We need a microscope for school biology rooms: one eyepiece, built-in light, 40, 100 and 400 times. Our school customers keep buying ones whose focus strips within two years. Plan on 20,000 a year and a factory cost under 60 euros. Pupils aged eleven and up use it seated, and a teacher across the bench should be able to look in without moving the instrument. It lives in dusty cupboards with 350 mm between shelves and is carried by children, so keep it under 2.5 kg.

It has to take the spares schools already own: RMS objectives (20.32 mm, 36 threads an inch, 35 mm from shoulder to specimen, 160 mm tube length) and 23.2 mm eyepieces. Slides are 76 x 26 x 1 mm, some 75 x 25. Pupils must be able to steer the slide smoothly over at least 50 x 20 mm of it. For loading, specimen and lens must come at least 15 mm further apart than in focus, and nothing may sink by itself. At 400 times they need delicate focusing: no more than 0.5 mm for a turn of the finest control. They will also wind everything against its end, so reckon with 1 N m on a large knob and 0.3 N m on a small one. If they run the strongest lens into a slide, neither may break. The light must dim, run from our 5 V adapter (5.5 x 2.1 mm plug) and draw no more than 0.5 W.

We're an instrument maker with bench assembly. The fitters have hand tools and no optical alignment gear, so whatever has to line up must do so when it's screwed together.

---

**Where the light goes**

The spares fix most of the optical axis. A straight tube would put the eyepiece seat 160 mm above the objective's shoulder. With the shoulder 182 mm above the bench, which is what lamp, condenser and stage need, that is 342 mm. It would barely go under the shelf, and a seated pupil couldn't look in. So I fold the beam by 45 degrees with a half-penta prism. Shoulder to prism is 33 mm, the prism counts as 23.9 / 1.517 = 15.8 mm, and from there to the eyepiece seat is 111.5 mm: 160.3 mm in all.

For the teacher, the whole head turns in a cup on the arm. Three set screws stand in a groove and keep it from lifting, and a squeezed O-ring gives drag and keeps dust out. Since nobody can align optics at the bench, the prism is cemented in a milled pocket and a dowel lines the eyetube up with it. Two more dowels set the arm, and so the cup, over the condenser.

Three objectives sit in a turret, 120 degrees apart, on an axis tilted 20 degrees; a spring leaf drops into a notch for each. The 40x lens has 0.53 mm of air over a 0.17 mm cover slip. Its lens cell can retreat 2 mm against a coil spring of about 0.6 N/mm, preloaded by 2 mm, so the slide never feels more than about 2.5 N until the cell bottoms.

**Two speeds of focus that survive pupils**

I could move the head or the stage. A pupil's face leans on the head, and that would shift the focus, so the stage moves. Its bracket slides in a dovetail in the column and is 56 mm long. About 10 N of moving parts hang some 60 mm out, a moment of 0.6 N m, which the guide takes as a couple of about 11 N. Ball slides would run lighter, but 60 euros doesn't allow them; a brass gib with two screws takes out the play.

An 18-tooth pinion of module 0.5 working straight on the rack would lift the stage 28 mm a turn. That is too fast for coarse focus, and even a 21:1 fine drive would leave 1.3 mm a turn. So a lay shaft comes between: 18 teeth drive 68, and a second 18-tooth pinion drives the rack. The coarse knobs now give 7.5 mm a turn.

For the fine drive I want the same axis, no backlash from a long gear train, and cheap parts. Three stock 10 mm balls roll between a 3 mm shaft and fixed races, and push a carrier round. With a plain ring round the balls the reduction is 1 + 23/3 = 8.7, or 0.86 mm a turn, which misses. Two 75 degree cones touch the balls much nearer the axis, and the reduction becomes 13/3 x (1 + 1/cos 75) = 21. That is 0.36 mm a turn. A 250 N wave spring squeezes the cones together, and each ball bears on the shaft with 2 x 250 / 3 / tan 75 = 45 N.

Then the forced knob. One newton metre at 7.5 mm a turn is 840 N on the rack, and on teeth 8 mm wide that means about 680 MPa. They would strip. So the lay wheel isn't fixed to its pinion: a 200 N spring pinches it between two pressed collars. With a friction of 0.15 on two faces at a mean radius of 5.9 mm it slips at 0.35 N m, which is 80 N on the rack and about 65 MPa in the teeth. The fine knob makes the same clutch slip.

Against sinking, a 29 N wave washer presses on a nylon washer behind the near knob: 29 x 0.15 x 6.1 mm = 0.027 N m, where the hanging weight asks for 0.012. The knob's lock nut adjusts it. An adjustable screw on the column ends the rise 0.2 mm beyond focus.

**Steering the slide**

Spring clips would be cheapest, but nobody steers a slide by hand at 400 times. I use two dovetailed layers: the top plate moves 25 mm fore and aft, and a cross slide in it carries the slide holder 60 mm sideways. Both knobs hang on one post at the rear corner, so one hand finds them without looking. A sprung finger pushes the slide into the holder's corner. The small knobs have no clutch: 0.3 N m on the cross pinion is 67 N, about 170 MPa on the 2.6 mm of full tooth height, which a steel pinion stands; the slide's aluminium teeth are thicker at the root and see less. The stage's nylon pinion takes 50 N, about 40 MPa on 7.5 mm of tooth; even damp, it breaks only above 100.

**Light**

One white LED sits under a collector lens; a swing-out frosted filter, an iris and a two-lens condenser follow. The dimmer is a 1 kilohm, 0.125 W potentiometer, whose track may carry only 11 mA. The LED takes up to 60 mA, so the potentiometer is to steer a transistor instead. The model has only the bare board yet, without LED or circuit.

**Making it**

At 20,000 a year dies pay, and the price rules out machining bodies from solid. Base, column, arm, head, bracket and stage plates are die-cast aluminium, with walls mostly from 2.5 mm, draft, and 0.5 mm of stock where guides and seats are milled. Iron would add about 0.7 kg in base and column alone and break the 2.5 kg limit. The turret and the small knobs are die-cast zinc. Covers, lamp housing and the other knobs are moulded in ABS or, where teeth or a spring load them, glass-filled nylon. Tubes and lens barrels are turned aluminium, objective bodies turned brass. Every gear and rack has module 0.5 and straight teeth, which saves tools, and the lay shaft's end float then can't move the stage. The separate racks, the gibs and the lay wheel are brass, and the cross slide has its teeth cut in its own aluminium. The pinions are free-cutting steel, except the one moulded on the stage's upper knob. Slide holder, finger and leaf are stamped from stainless strip.

Lenses, prism, iris, balls, wave springs, switch, socket, potentiometer and standard fasteners are bought.

**Order of assembly**

Lamp, board and dimmer go into the base. The column is built up separately: arm, focus sleeve, bracket and gib, stop screw, lay shaft, reducer and knobs, rear cover, then condenser carrier, stage and condenser. It is screwed down from inside the base with four M4 screws; switch, socket and bottom cover follow. The slide holder goes on next. The nosepiece is clamped by a sleeve from inside the cup, so it has to precede the head. The eyepiece comes last.

**Against the brief**

- Height: 317 mm under a 350 mm shelf, met. Mass: about 2.1 kg summed over the parts, below 2.5, met.
- Spares: 35 mm, 160 mm and 23.2 mm are met. The objective thread has the right diameter and pitch, and in the turret and on our own objectives it is cut with a 55 degree tool, which is the standard form. The usual 60 degree tool would tilt each flank by 2.5 degrees, or 0.026 mm over the thread's depth of 0.45 mm, and old objectives would bear on an edge. Their fit has to be tested with gauges.
- Magnification: the eyepiece comes to 250 / 24.8 = 10.1 times; the three totals are to be tested.
- Teacher's view: turning all round, met. Seated use: 45 degrees, eyepiece 308 mm above the bench; still to be checked against the smallest pupils' eye height.
- Slide: 60 x 25 mm of travel for the 50 x 20 asked, met; smoothness at 400 times is to be tested. A slide laid short of the back stop may need a push by hand, because the finger's edge is nearly straight.
- Room for loading: 20 mm more than in focus, 15 needed, met. Finest control: 0.36 mm a turn, at most 0.5, met, with an estimated 6 degrees of lost motion.
- No sinking: the stage holds by the friction estimate, and the condenser's axle has a wave washer and lock nut of its own; both are to be tested.
- Forced ends: teeth hold by calculation; the clutch's slip torque and the dimmer's end stops are to be tested.
- Two years of lessons: wear in clutch, reducer and brass teeth isn't shown; it has to be worked out from the turns a year, then proved in a cycle test.
- Lens into slide: 2 mm of retreat, and the stop leaves 0.33 mm of air over a standard slide; met by the numbers, to be tested with thick ones.
- Light: 0.35 W at 5 V is planned, under the 0.5 W allowed, but not shown until the circuit is drawn. The socket takes the 5.5 x 2.1 mm plug. Dimming and dust: to be tested.
- Alignment without gear: pocket and dowels do it for prism, eyetube and arm. The nosepiece can sit 0.25 mm off centre on the arm's neck, so its seat needs a locating fit; image centring is to be tested on first sets.
- Cost: not costed; the parts must be priced against 60 euros before tooling. Castings, one gear module, stock balls and plain dovetails serve it.

I accept some limits. The condenser travels only 6.3 mm, which is all the lamp leaves under the lowered stage, and its top lens stays 4.5 mm below the stage's surface. It has no centring screws, and the stage has no vernier.

design.py (build123d, millimetres) builds the pieces and their assembly, and ends with product, the parts list, where each made piece names the folder of its shop programs. Its other words: bodies: what moves as one, the first standing still; joins: how the copies of a body hold; joints: a tree, each at 0 in the pose drawn; stops: copies that meet at the end of a range; couples: gears, screws, belts and cables; springs: their two ends; cables: drawn only; order: each copy with the way it comes from, and how far; show: about six seconds of the product at work; planet: wheels on a carrier; bends: pressed aside as the other moves; yearly: how many are made in a year; spec: the ratings, loads, sizes and flows of such a product. Part 1 of 3:

FILE: design.py
"""Monocular student microscope. The optical axis is the product's z axis."""
from collections import namedtuple
from functools import cache
from math import acos, cos, degrees, pi, radians, sin, sqrt, tan

from build123d import *


# Heights above the bench
RIM_Z, DECK_Z, BRACKET_Z, CARRIER_Z, LOWER_Z, STAGE_Z = 11, 43.5, 57.5, 100, 113.5, 140
NECK_Z, CUP_Z, APEX_Z = 195, 225.5, 231
# Allowances
STOCK, PLAY, WAVE_GAP, WALL = 0.5, 0.05, 0.6, 2.5
FILM = 0.01  # the grease in a dovetail whose gib has been set
PRESS_FIT = 0.05  # between a turned h8 seat and a bored H7 hub
SLOT_DRAFT = 2  # on the walls of die-cast slots and windows
# Base and lamp
BASE_FRONT, BASE_REAR, BASE_HALF, BASE_SIDE, DECK_HALF, SHOULDER = -56.5, 115.5, 70, 26, 32, 7
BASE_H, COVER_H = DECK_Z - RIM_Z, 9
COVER_SPOTS = [(x, y) for x in (-20, 80) for y in (-56, 56)]
FOOT_SPOTS = [(x, y) for x in (-39, 98) for y in (-55, 55)]
VENT_X, VENT_PITCH, VENTS = 51, 8.4, 7
POT_X, POT_Y, SWITCH_Y, JACK_Y, PANEL_Z = 62, -50, 12, -14, 14
LAMP_SCREW_X, LAMP_SHELF, LAMP_H, LAMP_RIBS, LAMP_RIB_PITCH = 19, 26, 33, 6, 4.5
LENS_SEAT, BEZEL_GATE_R = 1.2, 16.7  # the bezel bears on the lens alone, with 0.8 of air under its gate mark
BOARD_D, BOARD_T, BOARD_TOP, BOARD_SCREW_Y = 34, 1.6, 24, 13
SUPPLY_PADS, POT_PADS = [(11, 3), (11, -3)], [(-11, y) for y in (-4.2, 0, 4.2)]  # plus, minus; low end, wiper, high end
# Column, arm and head
COLUMN_X, COLUMN_L, COLUMN_HALF, COLUMN_H, FRONT_WALL, TOP_WALL, COLUMN_DRAFT = 60.5, 51.5, 22, 86.5, 9.5, 4, 1
COLUMN_SPOTS = [(x, y) for x in (16.5, 40.5) for y in (-15.5, 15.5)]
ARM_SCREW_X, ARM_PIN_SPOTS, REAR_SCREW_Y = (31, 44), [(37.5, y) for y in (-11.5, 11.5)], 17
ARM_FRONT, ARM_REAR, ARM_HALF, ARM_FOOT = 80, 116.5, 15, DECK_Z + COLUMN_H - CUP_Z
CUP_R, CUP_BORE, CUP_DEPTH, CUP_FLOOR, CUP_SCREW_Z, NECK_D = 25.3, 38, 13.5, -24.5, -4.5, 24.5
LEAD_IN, LEAD_ANGLE = 1.2, 30  # eases the O-ring into the cup
CUP_MOUTH = CUP_BORE + 2 * LEAD_IN * tan(radians(LEAD_ANGLE))
RING_H, SPIGOT_D, SPIGOT_H, PRISM_SEAT, ORING_Z = 6.5, 48, 5.5, -10.5, -9.3
INCLINE, TUBE_FACE, TUBE_L, EYEPIECE_SEAT, SEAT_L = 45, 26.5, 78, 23.2, 49
# Nosepiece and objectives, measured from the apex where the three objectives' axes meet
TILT, REACH, PORTS, RMS, RMS_PITCH = 20, 49, 3, 20.32, 25.4 / 36
DISH_TOP, TURRET_TOP, DISH_HUB, TURRET_HUB, TURRET_D = -33.5, -39.5, -43.8, -49.6, 62.5
NECK_SEAT_D, CUP_RELIEF_Z, CUP_RELIEF_ANGLE = NECK_D + 0.5, 3.5, 30  # a chamfer clears the cup, so that the dish bears on the neck's end alone
NOTCH_D, NOTCH_R, PAD_X = 3.5, 31.9, 32
LEAF_T, LEAF_R, LEAF_L, LEAF_V, LEAF_HOLES = 0.5, 2, 25, 2.85, [(2.5, 2.5), (7.5, 2.5)]
BODY_L, BODY_SEAT, BAND_L, CELL_SEAT, CELL_TRAVEL = 18.5, -8, 7.5, -9.5, 2
# Gears and dovetails
MODULE, TEETH, STAGE_TEETH, BACKLASH, FLANK = 0.5, 18, 24, 0.025, 60
WHEEL_TEETH, LAY_TEETH = 68, 18  # the lay shaft between the focus knobs and their rack
PITCH, PITCH_R, STAGE_PITCH_R = pi * MODULE, MODULE * TEETH / 2, MODULE * STAGE_TEETH / 2
LAY_R = MODULE * LAY_TEETH / 2
RACK_L, RACK_W, RACK_T, RACK_GAPS, RACK_HOLE_X, RIB_T = 47, 8, 4.5, 21, 20, 6
FOCUS_WAY, CONDENSER_WAY, STAGE_WAY, CROSS_WAY = (14, 6), (10, 4.5), (22.5, 4.5), (5.5, 7)  # half mouth, depth
STAGE_GIB_L, STAGE_GIB_PITCH, STAGE_GIB_AT, GIB_GAP = 68, 28, 8.5, 0.2
# Focus
FOCUS_X, FOCUS_Z, FOCUS_DOWN, FOCUS_UP = 28, 37, 14, 6.2
GIB_T, GIB_SCREW_X, GIB_SCREW_Z, STOP_X, STOP_PLATE_T, STOP_SCREW_L = 2, 3.5, (25.5, 63.5), 8, 2.5, 38.5
GIB_ROOM, TONGUE_H = GIB_T + GIB_GAP, FOCUS_WAY[1] - 0.2  # the bracket bears on its shoulders and flanks, clear of the groove's floor
BRACKET_H, BRACKET_FRONT, BRACKET_HALF = LOWER_Z - BRACKET_Z, -26.5, 18
AXLE_X, AXLE_Z, BOSS_R, BOSS_Y = -18, 13.5, 11.5, 20
LAY_Z = FOCUS_Z + MODULE * (TEETH + WHEEL_TEETH) / 2
RIB_X, RACK_Z = FOCUS_X - LAY_R + MODULE - RACK_T, DECK_Z + LAY_Z - BRACKET_Z
FOCUS_RACK_ENDS, FOCUS_RACK_STEP, FOCUS_RACK_FOOT, FOCUS_RACK_SCREWS = (-25.5, 16.5), -11, 3.2, (-22, -14.5)
SLEEVE_END, SLEEVE_D, REDUCER_END, REDUCER_D, DRAG_T = 28.5, 16, 34.5, 30, 1.6
BALL_Y, BALL_D, FINE_D, RACE_ANGLE, RACE_BACK, REDUCER_GAP = 19, 10, 3, 75, 7, 3.5
LAY_END, LAY_FACE, LAY_D, LAY_PIN_D, COLLAR_T, CLUTCH_GAP, WHEEL_T = 13, 5, 7.5, 5, 2, 1, 3
LAY_RIB = 5.8  # half the width of the column's ribs that the lay pin is pressed into
HUB_Y, HUB_L, SHAFT_END, FINE_END, KNOB_Y, FINE_KNOB_Y = SLEEVE_END + DRAG_T + WAVE_GAP, 8.3, 44.5, 58.5, 23, 44
REDUCTION = (BALL_D + FINE_D) / FINE_D * (1 + 1 / cos(radians(RACE_ANGLE)))  # the stage rises 7.5 a turn of the coarse knobs, 0.36 a turn of the fine ones
# Stage
STAGE_FRONT, STAGE_REAR, STAGE_HALF, STAGE_T, LOWER_HALF, LOWER_T = -53, 60, 63, 17, 33, 9
STAGE_TRAVEL, CROSS_TRAVEL, CROSS_X, CROSS_ENDS, CROSS_HALF, CROSS_TOP = 25, (-22, 38), 46, (-66, 68), 8, 0.15
DRIVE_X, DRIVE_Y = CROSS_X - CROSS_HALF + MODULE - PITCH_R, LOWER_HALF + RACK_T - MODULE + STAGE_PITCH_R
STAGE_RACK_X, STAGE_RACK_Z, LOWER_SCREW_X, LOWER_SCREW_Y, STAGE_STOP_Y = DRIVE_X - 8 * PITCH, 4, 50, 8, -30
POST_SEAT, POST_TOP, POST_END, GEAR_KNOB_Z, CROSS_STOP_Y = -14, 6.8, -23.5, 113, -sum(CROSS_TRAVEL) / 2
SCALE_X, SCALE_T, SCALE_SCREW_Y, SCALE_TICKS = 56.5, 2, 57, 81
HOLDER_T, THUMB_Y, PIVOT, FINGER_ANGLE, FINGER_SWING = 1.2, (-46, 30), (33.5, -76), 140, 25
JAW_X, JAW_Y = STAGE_TRAVEL, 30
JOGGLE_X, JOGGLE, LUG_R, LUG_D, LUG_ANGLE = 28, 25, 7, 2.4, -70
WIRE_D, COIL_R, COIL_PITCH, COIL_TURNS, COIL_Z, HOOK_BEND, HOOK_LEG, TOP_LEG = 0.8, 3.8, 0.9, 3.5, 2, 1, 4.4, 4
# Condenser
CARRIER_H, CARRIER_DROP, CARRIER_BACK, CONDENSER_D, FILTER_X, FILTER_DROP = 8, 15, 33.5, 37, -25.5, 5.3
SLIDE_RACK_Z, SLIDE_RACK_GAPS, SLIDE_SCREW_Z, CLAMP_ANGLE, LEVER_ANGLE = (-40, CARRIER_H), 13, (-9, 3), 236, -58
FILTER_D, FILTER_T, TAB_R, TAB_ANGLE = 43, 2.6, 27, -45
LEG_DROP, FILTER_STOP_D, FILTER_STOP_ANGLE = 21, 4, 135

COARSE = {1.6: 0.35, 2: 0.4, 2.5: 0.45, 3: 0.5, 4: 0.7, 5: 0.8}
UP, DOWN, FRONT, BACK, NEAR, FAR = (0, 0, 1), (0, 0, -1), (-1, 0, 0), (1, 0, 0), (0, -1, 0), (0, 1, 0)
CUT, KEEP = Mode.SUBTRACT, Mode.INTERSECT
Bore = namedtuple("Bore", "at along d depth tap sink ream", defaults=(False, 0, False))

# Lenses: kind, diameter, rim and focal length, for 4x, 10x and 40x at a tube length of 160
Lens, GLASS_INDEX = namedtuple("Lens", "kind d edge focal"), 1.517
LENSES = {
    "Collector lens": Lens("plano-convex", 32, 2, 44), "Condenser lens": Lens("plano-convex", 28, 2, 40), "Top lens": Lens("plano-convex", 14, 1.5, 14),
    "Lens 4x": Lens("achromat", 9, 3, 29.4), "Front lens 10x": Lens("achromat", 8, 3, 28.3), "Rear lens 10x": Lens("achromat", 12, 3, 21.6),
    "Front lens 40x": Lens("plano-convex", 4, 1, 4), "Middle lens 40x": Lens("achromat", 6, 2, 15.6), "Rear lens 40x": Lens("achromat", 8, 3, 18.4),
    "Field lens": Lens("plano-convex", 20, 2, 70), "Eye lens": Lens("plano-convex", 14, 1, 17),
}


def slope(angle):
    return tan(radians(angle))


def polar(r, angle, z=0):
    return Vector(r * cos(radians(angle)), r * sin(radians(angle)), z)


def thread(male, d, pitch, start, end):
    return {"male": male, "d": d, "pitch": pitch, "from": [0, 0, start], "to": [0, 0, end]}


def mirrored(points, about=1):
    """An outline from one half, mirrored in its first (0) or second (1) coordinate."""
    return points + [(*p[:about], -p[about], *p[about + 1:]) for p in reversed(points) if p[about]]


def oblong(x0, x1, y0, y1, r=0):
    return [(x0, y0, r), (x1, y0, r), (x1, y1, r), (x0, y1, r)]


def dovetail(way, less=0, beyond=0):
    """(across, deep) corners of a dovetail that is `less` smaller all round and starts `beyond` its mouth."""
    half, depth = way
    return mirrored([(half - less + v / slope(FLANK), v) for v in (-beyond, depth - less)], 0)


def outline(points):
    """A face from corners (u, v) or (u, v, radius)."""
    clockwise = sum(a[0] * b[1] - a[1] * b[0] for a, b in zip(points, points[1:] + points[:1])) < 0
    with BuildSketch() as face:
        Polygon(*[p[:2] for p in (points[::-1] if clockwise else points)], align=None)
        for p in points:
            if any(p[2:]):
                fillet(face.vertices().sort_by_distance((*p[:2], 0))[0], p[2])
    return face.sketch


def prism(plane, shape, length, draft=0, both=False, mode=Mode.ADD):
    """Extrudes corners or a sketch from a plane; draft narrows it away from the plane."""
    solid = extrude(plane * (outline(shape) if isinstance(shape, list) else shape), abs(length), taper=draft, mode=Mode.PRIVATE)
    if both or length < 0:
        solid = solid + solid.mirror(plane) if both else solid.mirror(plane)
    add(solid, mode=mode)


def block(x0, x1, y0, y1, z0, z1, mode=Mode.ADD):
    prism(Plane.XY.offset(z0), oblong(x0, x1, y0, y1), z1 - z0, mode=mode)


def turned(*profile, on=Plane.XY, edge=0, mode=Mode.ADD):
    """Revolves (diameter, z) corners about a plane's normal; edge chamfers the square corners of both ends."""
    ends, points = (min(z for _, z in profile), max(z for _, z in profile)), []
    for before, (d, z), after in zip(profile[-1:] + profile[:-1], profile, profile[1:] + profile[:1]):
        here = Vector(d / 2, z)
        legs = [Vector(p[0] / 2, p[1]) - here for p in (before, after)]
        if edge and d and z in ends and abs(legs[0].dot(legs[1])) < 1e-6 and min(v.length for v in legs) > 2.5 * edge:
            points += [tuple(here + v.normalized() * edge)[:2] for v in legs]
        else:
            points.append((d / 2, z))
    revolve(Plane(on.origin, on.x_dir, -on.y_dir) * outline(points), Axis(on.origin, on.z_dir), mode=mode)


def rod(d0, z0, z1, d1=None, at=(0, 0), on=Plane.XY, mode=Mode.ADD):
    turned((0, z0), (d0, z0), (d1 or d0, z1), (0, z1), on=Plane(on.from_local_coords(at), on.x_dir, on.z_dir), mode=mode)


def core_hole(h):
    """Diameter and depth of the drill: two pitches past a thread, and a little past a reamer."""
    if h.tap:
        return round(h.d - COARSE[h.d], 2), h.depth + 2 * COARSE[h.d]
    return (round(h.d - 0.2, 1), h.depth + 0.6) if h.ream else (h.d, h.depth)


def drill(holes):
    """Drilled holes with their points."""
    for h in holes:
        core, end = core_hole(h)
        mouth = [(h.sink, 0), (h.d, (h.sink - h.d) / 2)] if h.sink else [(h.d, 0)]
        bottom = [(h.d, h.depth), (core, h.depth)] if h.tap or h.ream else []
        turned((0, 0), *mouth, *bottom, (core, end), (0, end + (0.18 if h.ream else 0.3) * core), on=Plane(h.at, z_dir=h.along), mode=CUT)


def flats(across, z0, z1):
    for side in (-1, 1):
        block(side * across / 2, side * 10, -10, 10, z0, z1, CUT)


def keyhole(d, across, z0, z1):
    with BuildSketch() as hole:
        Circle(d / 2)
        Rectangle(across, d + 1, mode=KEEP)
    prism(Plane.XY.offset(z0), hole.sketch, z1 - z0, mode=CUT)


def d_hole(d, flat, z0, z1):
    with BuildSketch() as hole:
        Circle(d / 2)
        with Locations((flat + d / 2, 0)):
            Rectangle(d, d, mode=CUT)
    prism(Plane.XY.offset(z0), hole.sketch, z1 - z0, mode=CUT)


def flutes(count, d0, z0, d1, z1, width=2, depth=0.4):
    """Round grooves along a tapered grip."""
    start, end = Vector((d0 + width) / 2 - depth, 0, z0), Vector((d1 + width) / 2 - depth, 0, z1)
    for k in range(count):
        rod(width, -1, (end - start).length + 3, on=Plane(Rot(0, 0, 360 * (k + 0.5) / count) * Plane(start, FAR, end - start).location), mode=CUT)


def gear(teeth):
    """Section of an involute gear, 20 degrees, with a tooth on +x."""
    r = MODULE * teeth / 2
    base, root, tip = r * cos(radians(20)), r - 1.25 * MODULE, r + MODULE - PLAY / 2
    involute = lambda radius: tan(a := acos(min(1, base / radius))) - a
    half = lambda radius: degrees((PITCH / 2 - BACKLASH) / (2 * r) + involute(r) - involute(radius))
    with BuildSketch() as face:
        with BuildLine():
            for a in (360 * k / teeth for k in range(teeth)):
                for side in (-1, 1):
                    if root < base:
                        Line(polar(root, a + side * half(base)), polar(base, a + side * half(base)))
                    ThreePointArc(*[polar(radius, a + side * half(radius)) for radius in (max(base, root), r, tip)])
                ThreePointArc(polar(tip, a - half(tip)), polar(tip, a), polar(tip, a + half(tip)))
                ThreePointArc(polar(root, a + half(root)), polar(root, a + 180 / teeth), polar(root, a + 360 / teeth - half(root)))
        make_face()
    return face.sketch


def rack_teeth(plane, gaps):
    """Cuts tooth gaps along a plane's x axis, which is the pitch line; the teeth point to its y."""
    with BuildSketch() as face:
        with Locations([(k * PITCH, 0) for k in gaps]):
            Polygon(*mirrored([(PITCH / 4 + BACKLASH / 2 + v * slope(20), v) for v in (-1.25 * MODULE, 1.2 * MODULE)], 0), align=None)
    prism(plane.offset(-20), face.sketch, 40, mode=CUT)


def folded(path, t, r, flat):
    """Strip whose middle follows the (x, z) path with bends of radius r, trimmed to an outline."""
    with BuildSketch() as side:
        with BuildLine():
            FilletPolyline(*path, radius=r + t / 2)
        trace(line_width=t)
    prism(Plane.XZ.offset(-15), side.sketch, 30)
    prism(Plane.XY.offset(-5), flat, 10, mode=KEEP)


# ---- Base and lamp. Origin of base and cover: the rim, on the optical axis.
POT_PLANE = Plane((POT_X, POT_Y, BASE_SIDE + (BASE_HALF + POT_Y) * slope(SHOULDER)), BACK, (0, -slope(SHOULDER), 1))
PANEL = Plane((BASE_REAR - PANEL_Z * slope(1), 0, PANEL_Z), FAR, (1, 0, slope(1)))
BOARD_HOLES = [Bore((0, y, BOARD_TOP), UP, 3, 5.5, True) for y in (-BOARD_SCREW_Y, BOARD_SCREW_Y)]
COVER_HOLES = [Bore((x, y, 0), UP, 3, 7.5, True) for x, y in COVER_SPOTS]
DECK_HOLES = [Bore((COLUMN_X + x, y, BASE_H - WALL), UP, 4.5, 3) for x, y in COLUMN_SPOTS]
LAMP_HOLES = [Bore((x, 0, BASE_H - WALL), UP, 3.2, 3) for x in (-LAMP_SCREW_X, LAMP_SCREW_X)]
PANEL_HOLES = [Bore(POT_PLANE.origin, -POT_PLANE.z_dir, 7.2, 3), Bore(PANEL.from_local_coords((JACK_Y, 0)), -PANEL.z_dir, 8.2, 3)]
BASE_HOLES = BOARD_HOLES + COVER_HOLES + DECK_HOLES + LAMP_HOLES + PANEL_HOLES


def base_plan(inset):
    return mirrored([(BASE_FRONT + inset, DECK_HALF, 40), (BASE_FRONT + 6.5 + inset, BASE_HALF - inset, 3),
                     (BASE_REAR - 8 - inset, BASE_HALF - inset, 3), (BASE_REAR - inset, DECK_HALF, 40)])


def base_form(inset):
    shoulder = [(y, BASE_SIDE + (BASE_HALF - y) * slope(SHOULDER) - inset, r) for y, r in ((BASE_HALF + 5, 0), (DECK_HALF - inset / 3, 1.5))]
    with BuildPart() as form:
        prism(Plane.XY, base_plan(inset), BASE_H + 1, 1)
        prism(Plane.YZ.offset(-70), mirrored([(BASE_HALF + 5, -1), *shoulder, (DECK_HALF - 2.5 - inset / 3, BASE_H - inset, 2)], 0), 200, mode=KEEP)
        walls = form.faces().filter_by(lambda f: 0 < f.normal_at().Z < 0.1)
        fillet([e for e in walls.edges() if e.bounding_box().min.Z > BASE_SIDE - 1 - inset], 0.8)
    return form.part


def switch_window():
    inner = Plane.YZ.offset(BASE_REAR - 3)
    with BuildPart() as window:
        prism(inner, oblong(SWITCH_Y - 9.6, SWITCH_Y + 9.6, PANEL_Z - 6.45, PANEL_Z + 6.45), 30)
        draft(window.faces().filter_by(Axis.X, reverse=True), inner, -SLOT_DRAFT)
    return window.part


def base_casting():
    with BuildPart() as part:
        add(base_form(0))
        add(base_form(WALL), mode=CUT)
        for spot in COVER_SPOTS:
            rod(6.2, 0, BASE_SIDE + 0.5, 7, spot)
        for h in BOARD_HOLES:
            rod(6.5, BOARD_TOP, BASE_H - 1, 7, h.at[:2])
        rod(16, BASE_H - WALL, BASE_H, 16 + 2 * WALL * slope(SLOT_DRAFT), mode=CUT)  # light from the LED
        with BuildSketch(mode=Mode.PRIVATE) as vents:
            with Locations((VENT_X, 0)), GridLocations(0, VENT_PITCH, 1, VENTS):
                SlotOverall(15, 2)
        prism(Plane.XY.offset(BASE_H), vents.sketch, -3, SLOT_DRAFT, mode=CUT)
        add(switch_window(), mode=CUT)
    return part.part


def make_base():
    with BuildPart() as part:
        add(base_casting())
        drill(BASE_HOLES)
    return part.part


def make_bottom_cover():
    with BuildPart() as part:
        prism(Plane.XY, base_plan(0.5), -COVER_H, 10)
        prism(Plane.XY, base_plan(2.5), 2 - COVER_H, 10, mode=CUT)
        for spot in COVER_SPOTS:  # screw wells
            rod(11.5, 1 - COVER_H, 0, 11, spot)
            rod(7.6, -COVER_H, -2, 7.2, spot, mode=CUT)
            rod(3.4, -2, 0, at=spot, mode=CUT)
    return part.part


def make_lamp_housing():
    top = LAMP_RIBS * LAMP_RIB_PITCH
    with BuildPart() as part:
        with BuildSketch(Plane.XZ):
            with BuildLine():
                for z in (k * LAMP_RIB_PITCH for k in range(LAMP_RIBS)):
                    ThreePointArc((22.3, z), (23.1, z + LAMP_RIB_PITCH / 2), (22.3, z + LAMP_RIB_PITCH))
                Polyline((22.3, top), (19.3, LAMP_H), (17.6, LAMP_H), (17.5, LAMP_SHELF + LENS_SEAT), (16.1, LAMP_SHELF + LENS_SEAT), (16.1, LAMP_SHELF),
                         (14, LAMP_SHELF), (14, LAMP_SHELF - 2), (17.6, LAMP_SHELF - 2), (18, LAMP_SHELF), (19.9, LAMP_SHELF), (20.4, 0), (22.3, 0))
            make_face()
        revolve(axis=Axis.Z)
        for side in (-1, 1):  # screw bosses
            rod(5.4, 0, LAMP_SHELF, 5.9, (side * LAMP_SCREW_X, 0))
            rod(2.35, 0, 21, 1.95, (side * LAMP_SCREW_X, 0), mode=CUT)
    return part.part


def make_lamp_bezel():
    with BuildPart() as part:
        turned((29, 0), (34.9, 0), (35.1, 5), (33.2, 5), (29, 1))
    return part.part


def make_led_board():
    with BuildPart() as part:
        rod(BOARD_D, 0, BOARD_T)
        for y in (-BOARD_SCREW_Y, BOARD_SCREW_Y):
            rod(3.2, 0, BOARD_T, at=(0, y), mode=CUT)
    return part.part


def make_dimmer_knob():
    with BuildPart() as part:
        turned((12.6, 0), (15.5, 0), (15.5, 1.5), (15, 4.5), (12, 6), (10, 15), (9, 15.5), (0, 15.5), (0, 6.3), (8, 6.3), (12.3, 3.6))
        flutes(12, 11.8, 7.5, 10, 15, 1.2, 0.25)
        rod(6.3, 6, 7.7, 6.1, mode=CUT)
        rod(5.92, 7.7, 13.5, mode=CUT)
        block(-0.6, 0.6, -4, 0, 15, 16, CUT)  # pointer
    return part.part


# ---- Column. Origin: the middle of its front edge, on the deck.
FOCUS_AXIS, LAY_AXIS = [Plane((FOCUS_X, 0, z), BACK, FAR) for z in (FOCUS_Z, LAY_Z)]
FOOT_HOLES = [Bore((x, y, 0), UP, 4, 9.5, True) for x, y in COLUMN_SPOTS]
ARM_SCREW_HOLES = [Bore((x, 0, COLUMN_H), DOWN, 4.5, TOP_WALL + 1) for x in ARM_SCREW_X]
ARM_PIN_SEATS = [Bore((x, y, COLUMN_H), DOWN, 2.98, TOP_WALL + 1, ream=True) for x, y in ARM_PIN_SPOTS]
LAY_PIN_SEAT = Bore((FOCUS_X, COLUMN_HALF, LAY_Z), NEAR, LAY_PIN_D - 0.02, 40.5, ream=True)

STOP_PLATE_HOLES = [Bore((STOP_X + 0.5, y, COLUMN_H), DOWN, 2, 5, True) for y in (-8, 8)]

GIB_HOLES = [Bore((GIB_SCREW_X, -COLUMN_HALF, z), FAR, 3, 7, True) for z in GIB_SCREW_Z]
REAR_HOLES = [Bore((COLUMN_L, y, LAY_Z), FRONT, 3, 7, True) for y in (-REAR_SCREW_Y, REAR_SCREW_Y)]
SLEEVE_HOLE = Bore((COLUMN_L, 15, FOCUS_Z), FRONT, 3, 10, True)
SLEEVE_BORES = [(-COLUMN_HALF, SLEEVE_D), (COLUMN_HALF, REDUCER_D)]


def column_hollow():
    rib = lambda side, z, y, half: [(side * u, z + side * v, 1.3) for u, v in ((18.7, -half), (y, -half), (y, half), (18.7, half))]
    top = COLUMN_H - TOP_WALL
    with BuildPart() as core:
        prism(Plane.YZ.offset(COLUMN_L), [(10.5, -12), (10.5, 7, 1), (18.7, 7, 1.5), *rib(1, FOCUS_Z, 12, 2.7), *rib(1, LAY_Z, LAY_END + 0.8, LAY_RIB), (18.7, top, 1.5), (-18.7, top, 1.5),
                                          *rib(-1, LAY_Z, LAY_END + 0.8, LAY_RIB), (-18.7, 7, 1.5), (-10.5, 7, 1), (-10.5, -12)], FRONT_WALL - COLUMN_L, COLUMN_DRAFT)
    return core.part


def column_mouth():
    half, depth = FOCUS_WAY
    with BuildPart() as core:
        prism(Plane.XY.offset(-12), mirrored([(-STOCK, half - 0.3), (depth - STOCK, half - 0.6), (depth - STOCK, 5.2), (FRONT_WALL + 1, 4.9)]), COLUMN_H + 24)
    return core.part


def column_casting():
    with BuildPart() as part:
        prism(Plane.YZ.offset(-STOCK), mirrored([(0, -1.5 * STOCK), (COLUMN_HALF, -STOCK / 2), (COLUMN_HALF, COLUMN_H + STOCK / 2), (0, COLUMN_H + 1.5 * STOCK)], 0), COLUMN_L + STOCK)
        add([column_hollow(), column_mouth()], mode=CUT)
        for y, d in SLEEVE_BORES:
            rod(d - 1, y, y / 4, d - 2, on=FOCUS_AXIS, mode=CUT)
    return part.part


def make_column():
    with BuildPart() as part:
        add(column_casting())
        block(0, 60, -30, 30, 0, COLUMN_H, KEEP)
        prism(Plane.XY, [(v, u) for u, v in dovetail(FOCUS_WAY)], COLUMN_H, mode=CUT)
        for y, d in SLEEVE_BORES:
            rod(d, y, 0, on=FOCUS_AXIS, mode=CUT)
        drill(FOOT_HOLES + ARM_SCREW_HOLES + ARM_PIN_SEATS + STOP_PLATE_HOLES + GIB_HOLES + REAR_HOLES + [SLEEVE_HOLE, LAY_PIN_SEAT])
    return part.part


def make_rear_cover():
    with BuildPart() as part:
        prism(Plane.XY, oblong(-COLUMN_HALF + 0.5, COLUMN_HALF - 0.5, 1, COLUMN_H - 0.5, 2), WALL, 5)
        for y in (-REAR_SCREW_Y, REAR_SCREW_Y):
            turned((0, 0), (3.4, 0), (3.4, WALL - 1.66), (6.72, WALL), (0, WALL), on=Plane((y, LAY_Z, 0)), mode=CUT)
    return part.part


GIB_SECTION = [(v, GIB_GAP - FOCUS_WAY[0] - v / slope(FLANK) + t) for v, t in ((0.2, 0), (FOCUS_WAY[1] - 0.1, 0), (FOCUS_WAY[1] - 0.1, GIB_T), (0.2, GIB_T))]
GIB_ENDS, GIB_TIP = (GIB_SCREW_Z[0] - 14, GIB_SCREW_Z[1] + 10), GIB_GAP - 15.4
GIB_DIMPLES = [(GIB_SCREW_X, GIB_TIP, z) for z in GIB_SCREW_Z]


def make_gib():  # its screws hold it off the column's flank and against the tongue
    with BuildPart() as part:
        prism(Plane.XY.offset(GIB_ENDS[0]), GIB_SECTION, GIB_ENDS[1] - GIB_ENDS[0])
        for at in GIB_DIMPLES:
            rod(3.1, 0, 3, on=Plane(at, z_dir=NEAR), mode=CUT)
    return part.part


STOP_PLATE = oblong(-3.5, 4, -12, 12, 1.5)
STOP_PLATE_BORES = [Bore((0, 0, STOP_PLATE_T), DOWN, 2.5, 3.5, True)] + [Bore((0.5, h.at[1], STOP_PLATE_T), DOWN, 2.4, 3, sink=4.5) for h in STOP_PLATE_HOLES]


def make_stop_plate():
    with BuildPart() as part:
        prism(Plane.XY, STOP_PLATE, STOP_PLATE_T)
        drill(STOP_PLATE_BORES)
    return part.part


def make_stop_screw():
    with BuildPart() as part:
        turned((0, 0), (2.5, 0), (2.5, 28), (4, 28), (4, STOP_SCREW_L), (0, STOP_SCREW_L), edge=0.3)
    return part.part


# ---- Arm. Origin: the middle of the cup's rim.
ARM_HOLES = [Bore((COLUMN_X + x, 0, ARM_FOOT), UP, 4, 11.5, True) for x in ARM_SCREW_X]
ARM_PIN_HOLES = [Bore((COLUMN_X + x, y, ARM_FOOT), UP, 3.01, 4.5, ream=True) for x, y in ARM_PIN_SPOTS]  # dowels put the cup over the condenser
CUP_HOLES = [Bore(polar(CUP_R + 0.2, a, CUP_SCREW_Z), polar(-1, a), 4, 8, True) for a in (-52, 52, 180)]
BEAM_TOP, BEAM_UNDER = [(28.5, -0.5), (ARM_REAR, -49, 3)], [(ARM_FRONT, -56, 2), (20, -17.5)]


def arm_hollow():
    foot = Plane.XY.offset(ARM_FOOT - 1)
    with BuildPart() as core:
        prism(foot, oblong(ARM_FRONT + 3, ARM_REAR - 3, 3 - ARM_HALF, ARM_HALF - 3, 3), 70, 1)
        for h, wall in zip(ARM_HOLES, (ARM_FRONT, ARM_REAR)):
            x = h.at[0]
            rod(8, 0, 70, 9.3, (x, 0), foot, CUT)
            prism(foot.offset(70), oblong(x, wall, -2.2, 2.2), -70, 0.8, mode=CUT)
        for h in ARM_PIN_HOLES:
            rod(5.4, -1, 69, 6.7, on=Plane(h.at, (0, h.at[1], 0), UP), mode=CUT)
        prism(foot, mirrored([(22, 7.2, 3), (ARM_FRONT - 0.3, 12.3, 3)]), 100, 1)
        prism(Plane.XZ.offset(-20), [(20, -100), (20, -4.2), (28, -4.2), (120, -55), (120, -100)], 40, mode=KEEP)
    return core.part


def cup_hollow(stock):
    with BuildPart() as core:
        turned((0, 1), (CUP_BORE - stock, 1), (CUP_BORE - 3 * stock, stock - CUP_DEPTH), (35, stock - CUP_DEPTH), (22.5, CUP_FLOOR + 2),
               (22 - stock, CUP_FLOOR + stock), (16.2 - 2 * stock, CUP_FLOOR + stock), (16.2 - 3 * stock, -32), (0, -32))
    return core.part


def arm_casting():
    with BuildPart() as part:
        prism(Plane.XZ, [(12, -0.5), *BEAM_TOP, (ARM_REAR, ARM_FOOT - 2), (ARM_FRONT, ARM_FOOT - 2), *BEAM_UNDER, (12, -15)], ARM_HALF, 1, both=True)
        prism(Plane.XY.offset(ARM_FOOT - STOCK), mirrored([(10, 8.5), (ARM_FRONT, ARM_HALF), (120, ARM_HALF)]), 100, mode=KEEP)
        with Locations((0, 0, -4)):
            Sphere(CUP_R, rotation=(0, 0, 180))
        block(-30, 30, -30, 30, STOCK, 30, CUT)
        rod(NECK_D, NECK_Z - CUP_Z - STOCK, -20)
        add([arm_hollow(), cup_hollow(STOCK)], mode=CUT)
    return part.part


def make_arm():
    with BuildPart() as part:
        add(arm_casting())
        block(-30, 120, -30, 30, ARM_FOOT, 0, KEEP)
        rod(NECK_D + 1, NECK_Z - CUP_Z - 1, NECK_Z - CUP_Z, mode=CUT)
        rod(CUP_BORE, -CUP_DEPTH, 0, mode=CUT)
        rod(CUP_BORE, -LEAD_IN, 0, CUP_MOUTH, mode=CUT)
        rod(22, CUP_FLOOR, 0, mode=CUT)
        rod(16.5, -32, 0, mode=CUT)
        drill(ARM_HOLES + ARM_PIN_HOLES + CUP_HOLES)
    return part.part


# ---- Head
TUBE_PLANE = Plane(Rot(0, INCLINE, 0) * Pos(0, 0, TUBE_FACE))
TUBE_THREAD = 6
HEAD_HOLES = [Bore(polar(28.6, a, 3.2), polar(-1, a), 3, 6, True) for a in (-60, 60, 180)]
HEAD_PIN = 26.2, 120  # a dowel keeps the eyetube in line with the prism: radius and angle
RING_PIN_SEAT, HEAD_PIN_HOLE = Bore(polar(*HEAD_PIN, RING_H), DOWN, 2.48, 3, ream=True), Bore(polar(*HEAD_PIN), UP, 2.51, 3.5, ream=True)
PRISM_W, POCKET_H, RELIEF_D = 14, 2, 5  # the prism is cemented against the pocket's front edge, between its sides
PRISM_POCKET = oblong(-PRISM_W / 2 - POCKET_H * slope(INCLINE / 2) - 0.02, PRISM_W / 2 + 0.5, -PRISM_W / 2 - 0.03, PRISM_W / 2 + 0.03)
POCKET_RELIEFS = [(x - x / abs(x), y - y / abs(y)) for x, y, _ in PRISM_POCKET]
EYEPIECE_HOLE = Bore((0, 12.5, TUBE_L - 6), NEAR, 1.6, 2, True)  # for the screw that locks the eyepiece in


def swivel_blank():
    spigot, groove = CUP_BORE - 0.08, [(34, CUP_SCREW_Z - 2.1), (34, CUP_SCREW_Z + 2.1)]
    with BuildPart() as part:
        turned((12, -13), (spigot, -13), (spigot, ORING_Z - 1), (35.6, ORING_Z - 1), (35.6, ORING_Z + 1), (spigot, ORING_Z + 1),
               (spigot, groove[0][1]), *groove, (spigot, groove[1][1]), (spigot, 0), (57, 0), (58, 0.5), (58, RING_H - 0.5), (57, RING_H),
               (SPIGOT_D - PLAY, RING_H), (SPIGOT_D - PLAY, RING_H + SPIGOT_H), (42, RING_H + SPIGOT_H), (42, 4), (31, 4), (31, PRISM_SEAT + POCKET_H), (12, PRISM_SEAT + POCKET_H), edge=0.4)
    return part.part


def make_swivel_ring():
    with BuildPart() as part:
        add(swivel_blank())
        prism(Plane.XY.offset(PRISM_SEAT), PRISM_POCKET, POCKET_H, mode=CUT)
        for spot in POCKET_RELIEFS:
            rod(RELIEF_D, PRISM_SEAT, 0, at=spot, mode=CUT)
        drill([RING_PIN_SEAT])
    return part.part


def head_form(rings, crown, face):
    """A round wall, then a cone that leans to the eyetube and is cut by its face."""
    with BuildPart() as form:
        turned((0, rings[0][1]), *rings, (0, rings[-1][1]))
        loft([Plane((x, 0, z)) * Face(Wire.make_circle(d / 2)) for x, d, z in ((0, *rings[-1]), crown)], ruled=True)
        split(bisect_by=TUBE_PLANE.offset(face), keep=Keep.BOTTOM)
    return form.part


def head_hollow():
    return head_form([(SPIGOT_D - 0.6, -STOCK), (SPIGOT_D - 1.6, 13)], (12.5, 6, 25.3), -TUBE_THREAD)


def head_casting(stock=STOCK):
    with BuildPart() as part:
        add(head_form([(57, -stock), (56.6, 5.5), (55.6, 6.5), (54.6, 13), (53.6, 15), (50, 16.3)], (15.5, 7, 29.5), stock))
        add(head_hollow(), mode=CUT)
    return part.part


def make_prism_housing():
    with BuildPart() as part:
        add(head_casting(0))
        rod(SPIGOT_D, 0, SPIGOT_H + 0.5, mode=CUT)
        rod(22, -TUBE_THREAD - 2.5, 0, on=TUBE_PLANE, mode=CUT)
        drill(HEAD_HOLES + [HEAD_PIN_HOLE])
    return part.part


def make_eyetube():
    with BuildPart() as part:  # seat for a standard 23.2 mm eyepiece
        turned((19, -TUBE_THREAD), (22, -TUBE_THREAD), (22, -1.5), (20.6, -1.5), (20.6, 0), (25, 0), (25, TUBE_L),
               (EYEPIECE_SEAT, TUBE_L), (EYEPIECE_SEAT, TUBE_L - SEAT_L), (19, TUBE_L - SEAT_L - 2), edge=0.3)
        drill([EYEPIECE_HOLE])
    return part.part


# A 10x Huygens eyepiece with 10 mm of eye relief
EYE_LENS_Z, FIELD_LENS_Z, STOP_TOP, STOP_Z, STOP_D, BARREL_END, RING_L = 1.5, -39, -1.5, -18.5, 12.3, -47.5, 6
LENS_RING_Z = FIELD_LENS_Z - LENSES["Field lens"].edge


def make_eyepiece_barrel():
    d, lock = EYEPIECE_SEAT - PLAY, EYEPIECE_HOLE.at[2] - TUBE_L
    with BuildPart() as part:
        turned((21, BARREL_END), (d, BARREL_END), (d, lock - 1), (22, lock - 1), (22, lock + 1), (d, lock + 1), (d, 0), (27, 0), (27, 2.5), (15, 2.5),
               (11, EYE_LENS_Z + 0.5), (11, EYE_LENS_Z), (14, EYE_LENS_Z), (14, STOP_TOP), (20, STOP_TOP), (20, LENS_RING_Z - 0.5), (21, LENS_RING_Z - 0.5), edge=0.3)
    return part.part


def make_field_stop():  # a sleeve that spaces the lenses; its diaphragm bounds an 18 mm field
    with BuildPart() as part:
        turned((18, FIELD_LENS_Z), (19.9, FIELD_LENS_Z), (19.9, STOP_TOP), (18, STOP_TOP), (18, STOP_Z), (STOP_D, STOP_Z), (STOP_D, STOP_Z - 1), (18, STOP_Z - 1))
    return part.part


def make_lens_ring():
    with BuildPart() as part:
        turned((18, -RING_L), (21, -RING_L), (21, -1.5), (19.7, -1.5), (19.7, 0), (18, 0))
        block(-12, 12, -0.75, 0.75, -RING_L, 1 - RING_L, CUT)
    return part.part


# ---- Nosepiece. Origin: the apex; z is the turret's axis.
PORT_PLANES = [Plane(Rot(0, 0, 360 * k / PORTS) * Rot(0, -TILT, 0) * Pos(0, 0, -REACH)) for k in range(PORTS)]
SEAT_PLANE = PORT_PLANES[0].offset(REACH + NECK_Z - APEX_Z)
LEAF_PLANE = Plane((PAD_X, LEAF_L, DISH_TOP - 0.5), NEAR, BACK)
PAD_HOLES = [Bore(LEAF_PLANE.from_local_coords(spot), FRONT, 2, 4.5, True) for spot in LEAF_HOLES]
STUD_HOLE = Bore((0, 0, DISH_HUB), UP, 3, 6.2, True)
NOTCH_SPOTS = [polar(NOTCH_R, 360 * k / PORTS) for k in range(PORTS)]


def dish_hollow():
    with BuildPart() as core:
        rod(55.6, TURRET_TOP - 6, DISH_TOP - 3, 54.8)
        rod(21, -6, 4, 34, on=SEAT_PLANE, mode=CUT)  # the wall round the seat of the arm's neck
        rod(9, DISH_HUB, DISH_TOP, 10, mode=CUT)
    return core.part


def dish_casting():
    with BuildPart() as part:
        rod(31.8, -8, 0, 31, on=SEAT_PLANE)
        rod(NECK_D, 0, STOCK, NECK_D - 1, on=SEAT_PLANE)
        block(-40, 40, -40, 40, -60, DISH_TOP, CUT)
        turned((0, TURRET_TOP - STOCK), (60.3, TURRET_TOP - STOCK), (60, DISH_TOP - 0.7), (58.6, DISH_TOP), (0, DISH_TOP))
        rod(40, DISH_HUB - 1, TURRET_TOP)
        prism(Plane.XY.offset(TURRET_TOP - STOCK), [(24, 14), (PAD_X + STOCK, 14), (PAD_X + STOCK, LEAF_L + 0.5), (14, LEAF_L + 0.5)], DISH_TOP - TURRET_TOP + STOCK, 2)
        add(dish_hollow(), mode=CUT)
        rod(10, -46, -26, 11, (13.4, 0), mode=CUT)
    return part.part


def make_nosepiece_dish():
    with BuildPart() as part:
        add(dish_casting())
        turned((54, -45), (90, -45), (90, TURRET_TOP), (54, TURRET_TOP), mode=CUT)
        block(PAD_X, 40, 10, 30, -45, -30, CUT)
        turned((0, 0), (NECK_SEAT_D, 0), (NECK_SEAT_D, CUP_RELIEF_Z), (NECK_SEAT_D + 2 * (8 - CUP_RELIEF_Z) / slope(CUP_RELIEF_ANGLE), 8), (0, 8), on=SEAT_PLANE, mode=CUT)
        rod(16, -9, 0, on=SEAT_PLANE, mode=CUT)
        drill(PAD_HOLES + [STUD_HOLE])
    return part.part


def turret_casting():
    dome, rim = REACH + 1.5, TURRET_TOP - 3.5
    on_dome = lambda z: (sqrt(dome ** 2 - z ** 2), z)
    with BuildPart() as part:
        with BuildSketch(Plane.XZ):
            with BuildLine():
                Polyline(on_dome(TURRET_HUB), (0, TURRET_HUB), (0, DISH_HUB - 0.4), (7, DISH_HUB - 0.4), (25, TURRET_TOP), (25.5, TURRET_TOP + STOCK),
                         (TURRET_D / 2, TURRET_TOP + STOCK), (TURRET_D / 2, rim + 1), (TURRET_D / 2 - 1, rim), on_dome(rim))
                ThreePointArc(on_dome(rim), on_dome(-47), on_dome(TURRET_HUB))
            make_face()
        revolve(axis=Axis.Z)
        for k in range(PORTS):
            rod(15, -52, -38, 16, tuple(polar(16, 360 * k / PORTS))[:2], mode=CUT)
    return part.part


def make_turret():
    with BuildPart() as part:
        add(turret_casting())
        block(-40, 40, -40, 40, TURRET_TOP, 0, CUT)
        rod(6, -52, -40, mode=CUT)
        for port in PORT_PLANES:  # RMS objective threads, cut to the 55 degree form
            rod(23, -3, 0, on=port, mode=CUT)
            rod(RMS, 0, 9, on=port, mode=CUT)
        for spot in NOTCH_SPOTS:
            rod(NOTCH_D, -45, -38, at=tuple(spot)[:2], mode=CUT)
    return part.part


STUD_L, STUD_RELIEF, STUD_TIP = DISH_HUB - TURRET_HUB + WAVE_GAP, 0.8, 5.3


def make_turret_stud():
    with BuildPart() as part:
        turned((0, -STUD_L - 2), (11.5, -STUD_L - 2), (11.5, -STUD_L), (6 - PLAY, -STUD_L), (6 - PLAY, 0), (2.3, 0), (2.3, STUD_RELIEF),
               (3, STUD_RELIEF), (3, STUD_TIP), (0, STUD_TIP), edge=0.3)
        block(-7, 7, -0.75, 0.75, -STUD_L - 2, -STUD_L - 1, CUT)
    return part.part


def make_clamping_sleeve():
    with BuildPart() as part:
        turned((12, -11), (16, -11), (16, 0), (21, 0), (21, 3), (12, 3), edge=0.5)
        block(-12, 12, -0.75, 0.75, 1.8, 3, CUT)
    return part.part


LEAF_FLAT = [(0, 0, 1), (11, 0, 1), (16, 5.7, 1), (LEAF_L + 4, 5.7), (LEAF_L + 4, 9), (12, 9, 1), (8, 5, 1), (0, 5, 1)]
LEAF_PATH = [(x, z + LEAF_T / 2) for x, z in ((-1, 0), (LEAF_L - LEAF_V, 0), (LEAF_L, -LEAF_V), (LEAF_L + 2.3, 2.3 - LEAF_V))]


def make_detent_leaf():  # as bent: in a notch the turret holds its nose 0.5 further out
    with BuildPart() as part:
        folded(LEAF_PATH, LEAF_T, LEAF_R, LEAF_FLAT)
        for spot in LEAF_HOLES:
            rod(2.2, 0, LEAF_T, at=spot, mode=CUT)
    return part.part


# ---- Objectives: 35 mm from shoulder to specimen
SEAT_4X, SEATS_10X = -0.5, (1.5, -9)
BAND = (16.5, 19)  # stretched onto the nose
NOSE_THREAD = ((16, 4), (16, 1.1), (15.3, 1.1), (15.3, 0))


def make_objective_body():
    with BuildPart() as part:  # RMS thread, cut to the 55 degree form
        turned((9, 4.5), (RMS, 4.5), (RMS, 1.1), (19.3, 1.1), (19.3, 0), (22, 0), (22, -1.5), (20.5, -1.5), (20.5, -14.5), (18.5, -15.5), (18.5, -BODY_L),
               (16, -BODY_L), (16, 5 - BODY_L), (15.5, 5 - BODY_L), (15.5, BODY_SEAT), (8, BODY_SEAT), (8, SEAT_4X), (9, SEAT_4X), edge=0.3)
    return part.part


def make_nose_4x():  # a hood, as this lens sits in the body
    with BuildPart() as part:
        turned((10, 4), *NOSE_THREAD, (18.5, 0), (18.5, -1.7), (10, -1.7), edge=0.3)
    return part.part


def make_nose_10x():
    with BuildPart() as part:
        turned((12, 4), *NOSE_THREAD, (17, 0), (17, -BAND_L), (18, -BAND_L), (18, -9), (14, -10), (6.5, -10),
               (6.5, SEATS_10X[1]), (8, SEATS_10X[1]), (8, -1), (10.5, SEATS_10X[0]), (12, SEATS_10X[0]), edge=0.3)
    return part.part


def make_nose_40x():
    with BuildPart() as part:
        turned((13, 4), *NOSE_THREAD, (17, 0), (17, -BAND_L), (18.5, -BAND_L), (18.5, -11.5), (13, -13.5), (9, -13.5), (9, CELL_SEAT), (13, CELL_SEAT), edge=0.3)
    return part.part


CELL_TAIL, CELL_LENSES = BODY_L + BODY_SEAT - CELL_TRAVEL, [(8, -8), (6, -12.7), (4, -15.5)]


def make_cell_40x():
    with BuildPart() as part:
        turned((8, CELL_TAIL), (10.5, CELL_TAIL), (10.5, CELL_SEAT + 3), (12.8, CELL_SEAT + 3), (12.8, CELL_SEAT), (9 - PLAY, CELL_SEAT), (9 - PLAY, -14.3),
               (5, -15.8), (2.5, -15.8), *[(d, z) for (wide, z), narrow in zip(CELL_LENSES[::-1], (2.5, 4, 6)) for d in (narrow, wide)], edge=0.2)
    return part.part


CELL_SPRING = {"wire": 0.8, "outer": 12.6, "active_coils": 4, "free_length": 19, "fitted_length": BODY_L + BODY_SEAT - CELL_SEAT - 3, "ends": "closed"}


def make_ring(bore, d, h):
    with BuildPart() as part:
        turned((bore, 0), (d, 0), (d, h), (bore, h))
    return part.part


def make_cell_spring():
    return make_ring(CELL_SPRING["outer"] - 2 * CELL_SPRING["wire"], CELL_SPRING["outer"], CELL_SPRING["fitted_length"])


def make_grip_band():
    return make_ring(*BAND, BAND_L)


# ---- Stage bracket. Origin: the middle of its lower edge, on the column's face.
AXLE_AXIS = Plane((AXLE_X, 0, AXLE_Z), BACK, FAR)

AXLE_BORES = [(-BOSS_Y, 10), (BOSS_Y, 6)]

BRACKET_TOP_HOLES = [Bore((LOWER_SCREW_X - COLUMN_X, y, BRACKET_H), DOWN, 4, 8, True) for y in (-LOWER_SCREW_Y, LOWER_SCREW_Y)]
RIB_HOLES = [Bore((RIB_X, 0, RACK_Z + z), FRONT, 2.5, 6.5, True) for z in FOCUS_RACK_SCREWS]
TONGUE = [(v, u + GIB_ROOM * (u < 0)) for u, v in dovetail((FOCUS_WAY[0] - FILM, TONGUE_H))]


def bracket_hollow():
    with BuildPart() as core:
        prism(Plane.XY, mirrored([(-18.5, 14.5, 2), (-4, 14.5, 2), (-4, 8.5), (2, 8.5, 2)]), BRACKET_H - 6.5, 1)
        fillet(core.edges().group_by(Axis.Z)[-1], 0.8)
    return core.part


def bracket_mouth():
    half, depth = CONDENSER_WAY
    with BuildPart() as core:
        prism(Plane.YZ.offset(BRACKET_FRONT), oblong(0.4 - half, half - 0.4, -12, BRACKET_H + 12), depth - STOCK, 2)
        prism(Plane.YZ.offset(BRACKET_FRONT), oblong(0.8 - half, half - 0.8, AXLE_Z - 6.5, AXLE_Z + 6.5), 10, 2)
        prism(Plane.XZ, [(BRACKET_FRONT, 7), (BRACKET_FRONT, -2), (AXLE_X + 2, -2)], BRACKET_HALF, both=True)
    return core.part


def bracket_casting():  # both shoulders have stock: milled flat, they run on the column's face
    half, depth = FOCUS_WAY
    side = lambda s, root: [(x, s * y) for x, y in ((STOCK - 0.2, BRACKET_HALF), (STOCK, root + 1.4), (depth - 1.5, root + 3.7),
                                                    (depth + STOCK - 0.2, root + 3.7), (depth + STOCK, RIB_T / 2), (RIB_X + STOCK, RIB_T / 2))]
    with BuildPart() as part:
        prism(Plane.XY, [(BRACKET_FRONT, BRACKET_HALF), *side(1, half), (RIB_X + STOCK + 0.1, 0), *reversed(side(-1, half - GIB_ROOM)), (BRACKET_FRONT, -BRACKET_HALF)], BRACKET_H + 2)
        prism(Plane.YZ.offset(-40), [(-25, 0), (25, 0), (25, BRACKET_H + 0.3), (0, BRACKET_H + 0.8), (-25, BRACKET_H + 0.3)], 80, mode=KEEP)
        add([bracket_hollow(), bracket_mouth()], mode=CUT)
        for y, _ in AXLE_BORES:
            rod(2 * BOSS_R, y, y * 0.73, on=AXLE_AXIS)
        for y, d in AXLE_BORES:
            rod(d - 1, y, 0, d - 2.2, on=AXLE_AXIS, mode=CUT)
    return part.part


def make_bracket():
    with BuildPart() as part:
        add(bracket_casting())
        block(-40, RIB_X, -30, 30, 0, BRACKET_H, KEEP)
        with BuildPart(mode=CUT):
            block(0, RIB_X, -30, 30, 0, BRACKET_H)
            prism(Plane.XY, TONGUE, BRACKET_H, mode=CUT)
            block(0, RIB_X, -RIB_T / 2, RIB_T / 2, 0, BRACKET_H, CUT)
        prism(Plane.XY, [(BRACKET_FRONT + v, u) for u, v in dovetail(CONDENSER_WAY)], BRACKET_H, mode=CUT)
        for y, d in AXLE_BORES:
            rod(d, y, 0, on=AXLE_AXIS, mode=CUT)
        drill(BRACKET_TOP_HOLES + RIB_HOLES)
    return part.part


RACK_HOLES = [Bore((x, 0, RACK_T), DOWN, 2.9, RACK_T + 0.5, sink=5.6) for x in (-RACK_HOLE_X, RACK_HOLE_X)]
RACK_LINE, RACK_GAP_LIST = Plane((0, 0, RACK_T - MODULE), BACK, NEAR), range(-(RACK_GAPS // 2), RACK_GAPS // 2 + 1)


def make_rack():  # moves the stage fore and aft
    with BuildPart() as part:
        block(-RACK_L / 2, RACK_L / 2, -RACK_W / 2, RACK_W / 2, 0, RACK_T)
        rack_teeth(RACK_LINE, RACK_GAP_LIST)
        drill(RACK_HOLES)
    return part.part


FOCUS_RACK_HOLES = [Bore((x, 0, FOCUS_RACK_FOOT), DOWN, 2.9, FOCUS_RACK_FOOT + 0.5, sink=5.6) for x in FOCUS_RACK_SCREWS]
FOCUS_RACK_GAPS = range(-6, 11)


def make_focus_rack():  # the pinion shaft goes in over its thinner foot
    with BuildPart() as part:
        block(*FOCUS_RACK_ENDS, -RACK_W / 2, RACK_W / 2, 0, RACK_T)
        block(FOCUS_RACK_ENDS[0], FOCUS_RACK_STEP, -RACK_W, RACK_W, FOCUS_RACK_FOOT, RACK_T, CUT)
        rack_teeth(RACK_LINE, FOCUS_RACK_GAPS)
        drill(FOCUS_RACK_HOLES)
    return part.part


# ---- Lay shaft; z runs along it to the far side. Its greased wheel is pinched between two pressed collars by a spring,
# and slips at 0.35 N m (80 N on the rack), so that neither knob can strain the teeth at a stop.
WHEEL_Y, COLLAR_D = COLLAR_T - LAY_END, 16
LAY_BORE, WHEEL_BORE, COLLAR_BORE = LAY_PIN_D + 0.03, LAY_D + 0.03, LAY_D - PRESS_FIT
LAY_RELIEF_D, LAY_RELIEF_L = 5.2, 11  # the collars shrink the bore, so it clears the pin until 3 past the inner one


def lay_blank():
    tip = 2 * (LAY_R + MODULE) - PLAY
    with BuildPart() as part:
        turned((LAY_RELIEF_D, -LAY_END), (LAY_D, -LAY_END), (LAY_D, -LAY_FACE), (tip, -LAY_FACE), (tip, LAY_FACE), (LAY_D, LAY_FACE), (LAY_D, LAY_END), (LAY_BORE, LAY_END),
               (LAY_BORE, LAY_RELIEF_L - LAY_END), (LAY_RELIEF_D, LAY_RELIEF_L - LAY_END), edge=0.2)
    return part.part


def make_lay_pinion():  # straight teeth, so that its end float doesn't move the stage
    with BuildPart() as part:
        prism(Plane.XY.offset(-LAY_FACE), gear(LAY_TEETH), 2 * LAY_FACE)
        turned((0, -LAY_END), (LAY_D, -LAY_END), (LAY_D, LAY_END), (0, LAY_END), edge=0.2)
        rod(LAY_BORE, -LAY_END, LAY_END, mode=CUT)
        rod(LAY_RELIEF_D, -LAY_END, LAY_RELIEF_L - LAY_END, mode=CUT)
    return part.part


def make_lay_wheel():
    with BuildPart() as part:
        prism(Plane.XY, gear(WHEEL_TEETH), WHEEL_T)
        rod(WHEEL_BORE, 0, WHEEL_T, mode=CUT)
    return part.part


def make_clutch_collar():
    return make_ring(COLLAR_BORE, COLLAR_D, COLLAR_T)


# ---- Focus drive. z runs along its axis to the far side
JOURNAL, SHAFT_FLATS, SHAFT_BORE, CARRIER_END, CARRIER_D, RACE_BORE = 7.5 - PLAY, 6.1, FINE_D + 0.2, 6, 11, 14
CARRIER_BORE, CARRIER_SWELL = 7.5, 0.03  # the carrier's journal lies over its press fit, and is turned smaller by what it swells
RACE_Y, BITE = BALL_Y - RACE_BACK, 0.04
COVER_Y, NUT_Y, PINION_ENDS = BALL_Y + RACE_BACK + REDUCER_GAP, HUB_Y + HUB_L, (WHEEL_Y - 1, WHEEL_Y + WHEEL_T + 1)
WINDOW_FLOOR, RACK_WINDOW, WHEEL_WINDOW = 3.3, (-5, 5), (PINION_ENDS[0] - 0.5, PINION_ENDS[1] + 0.5)
SLEEVE_DIMPLE = (REDUCER_D / 2 - 1, 0, SLEEVE_HOLE.at[1])  # its set screw stands in here and places the windows
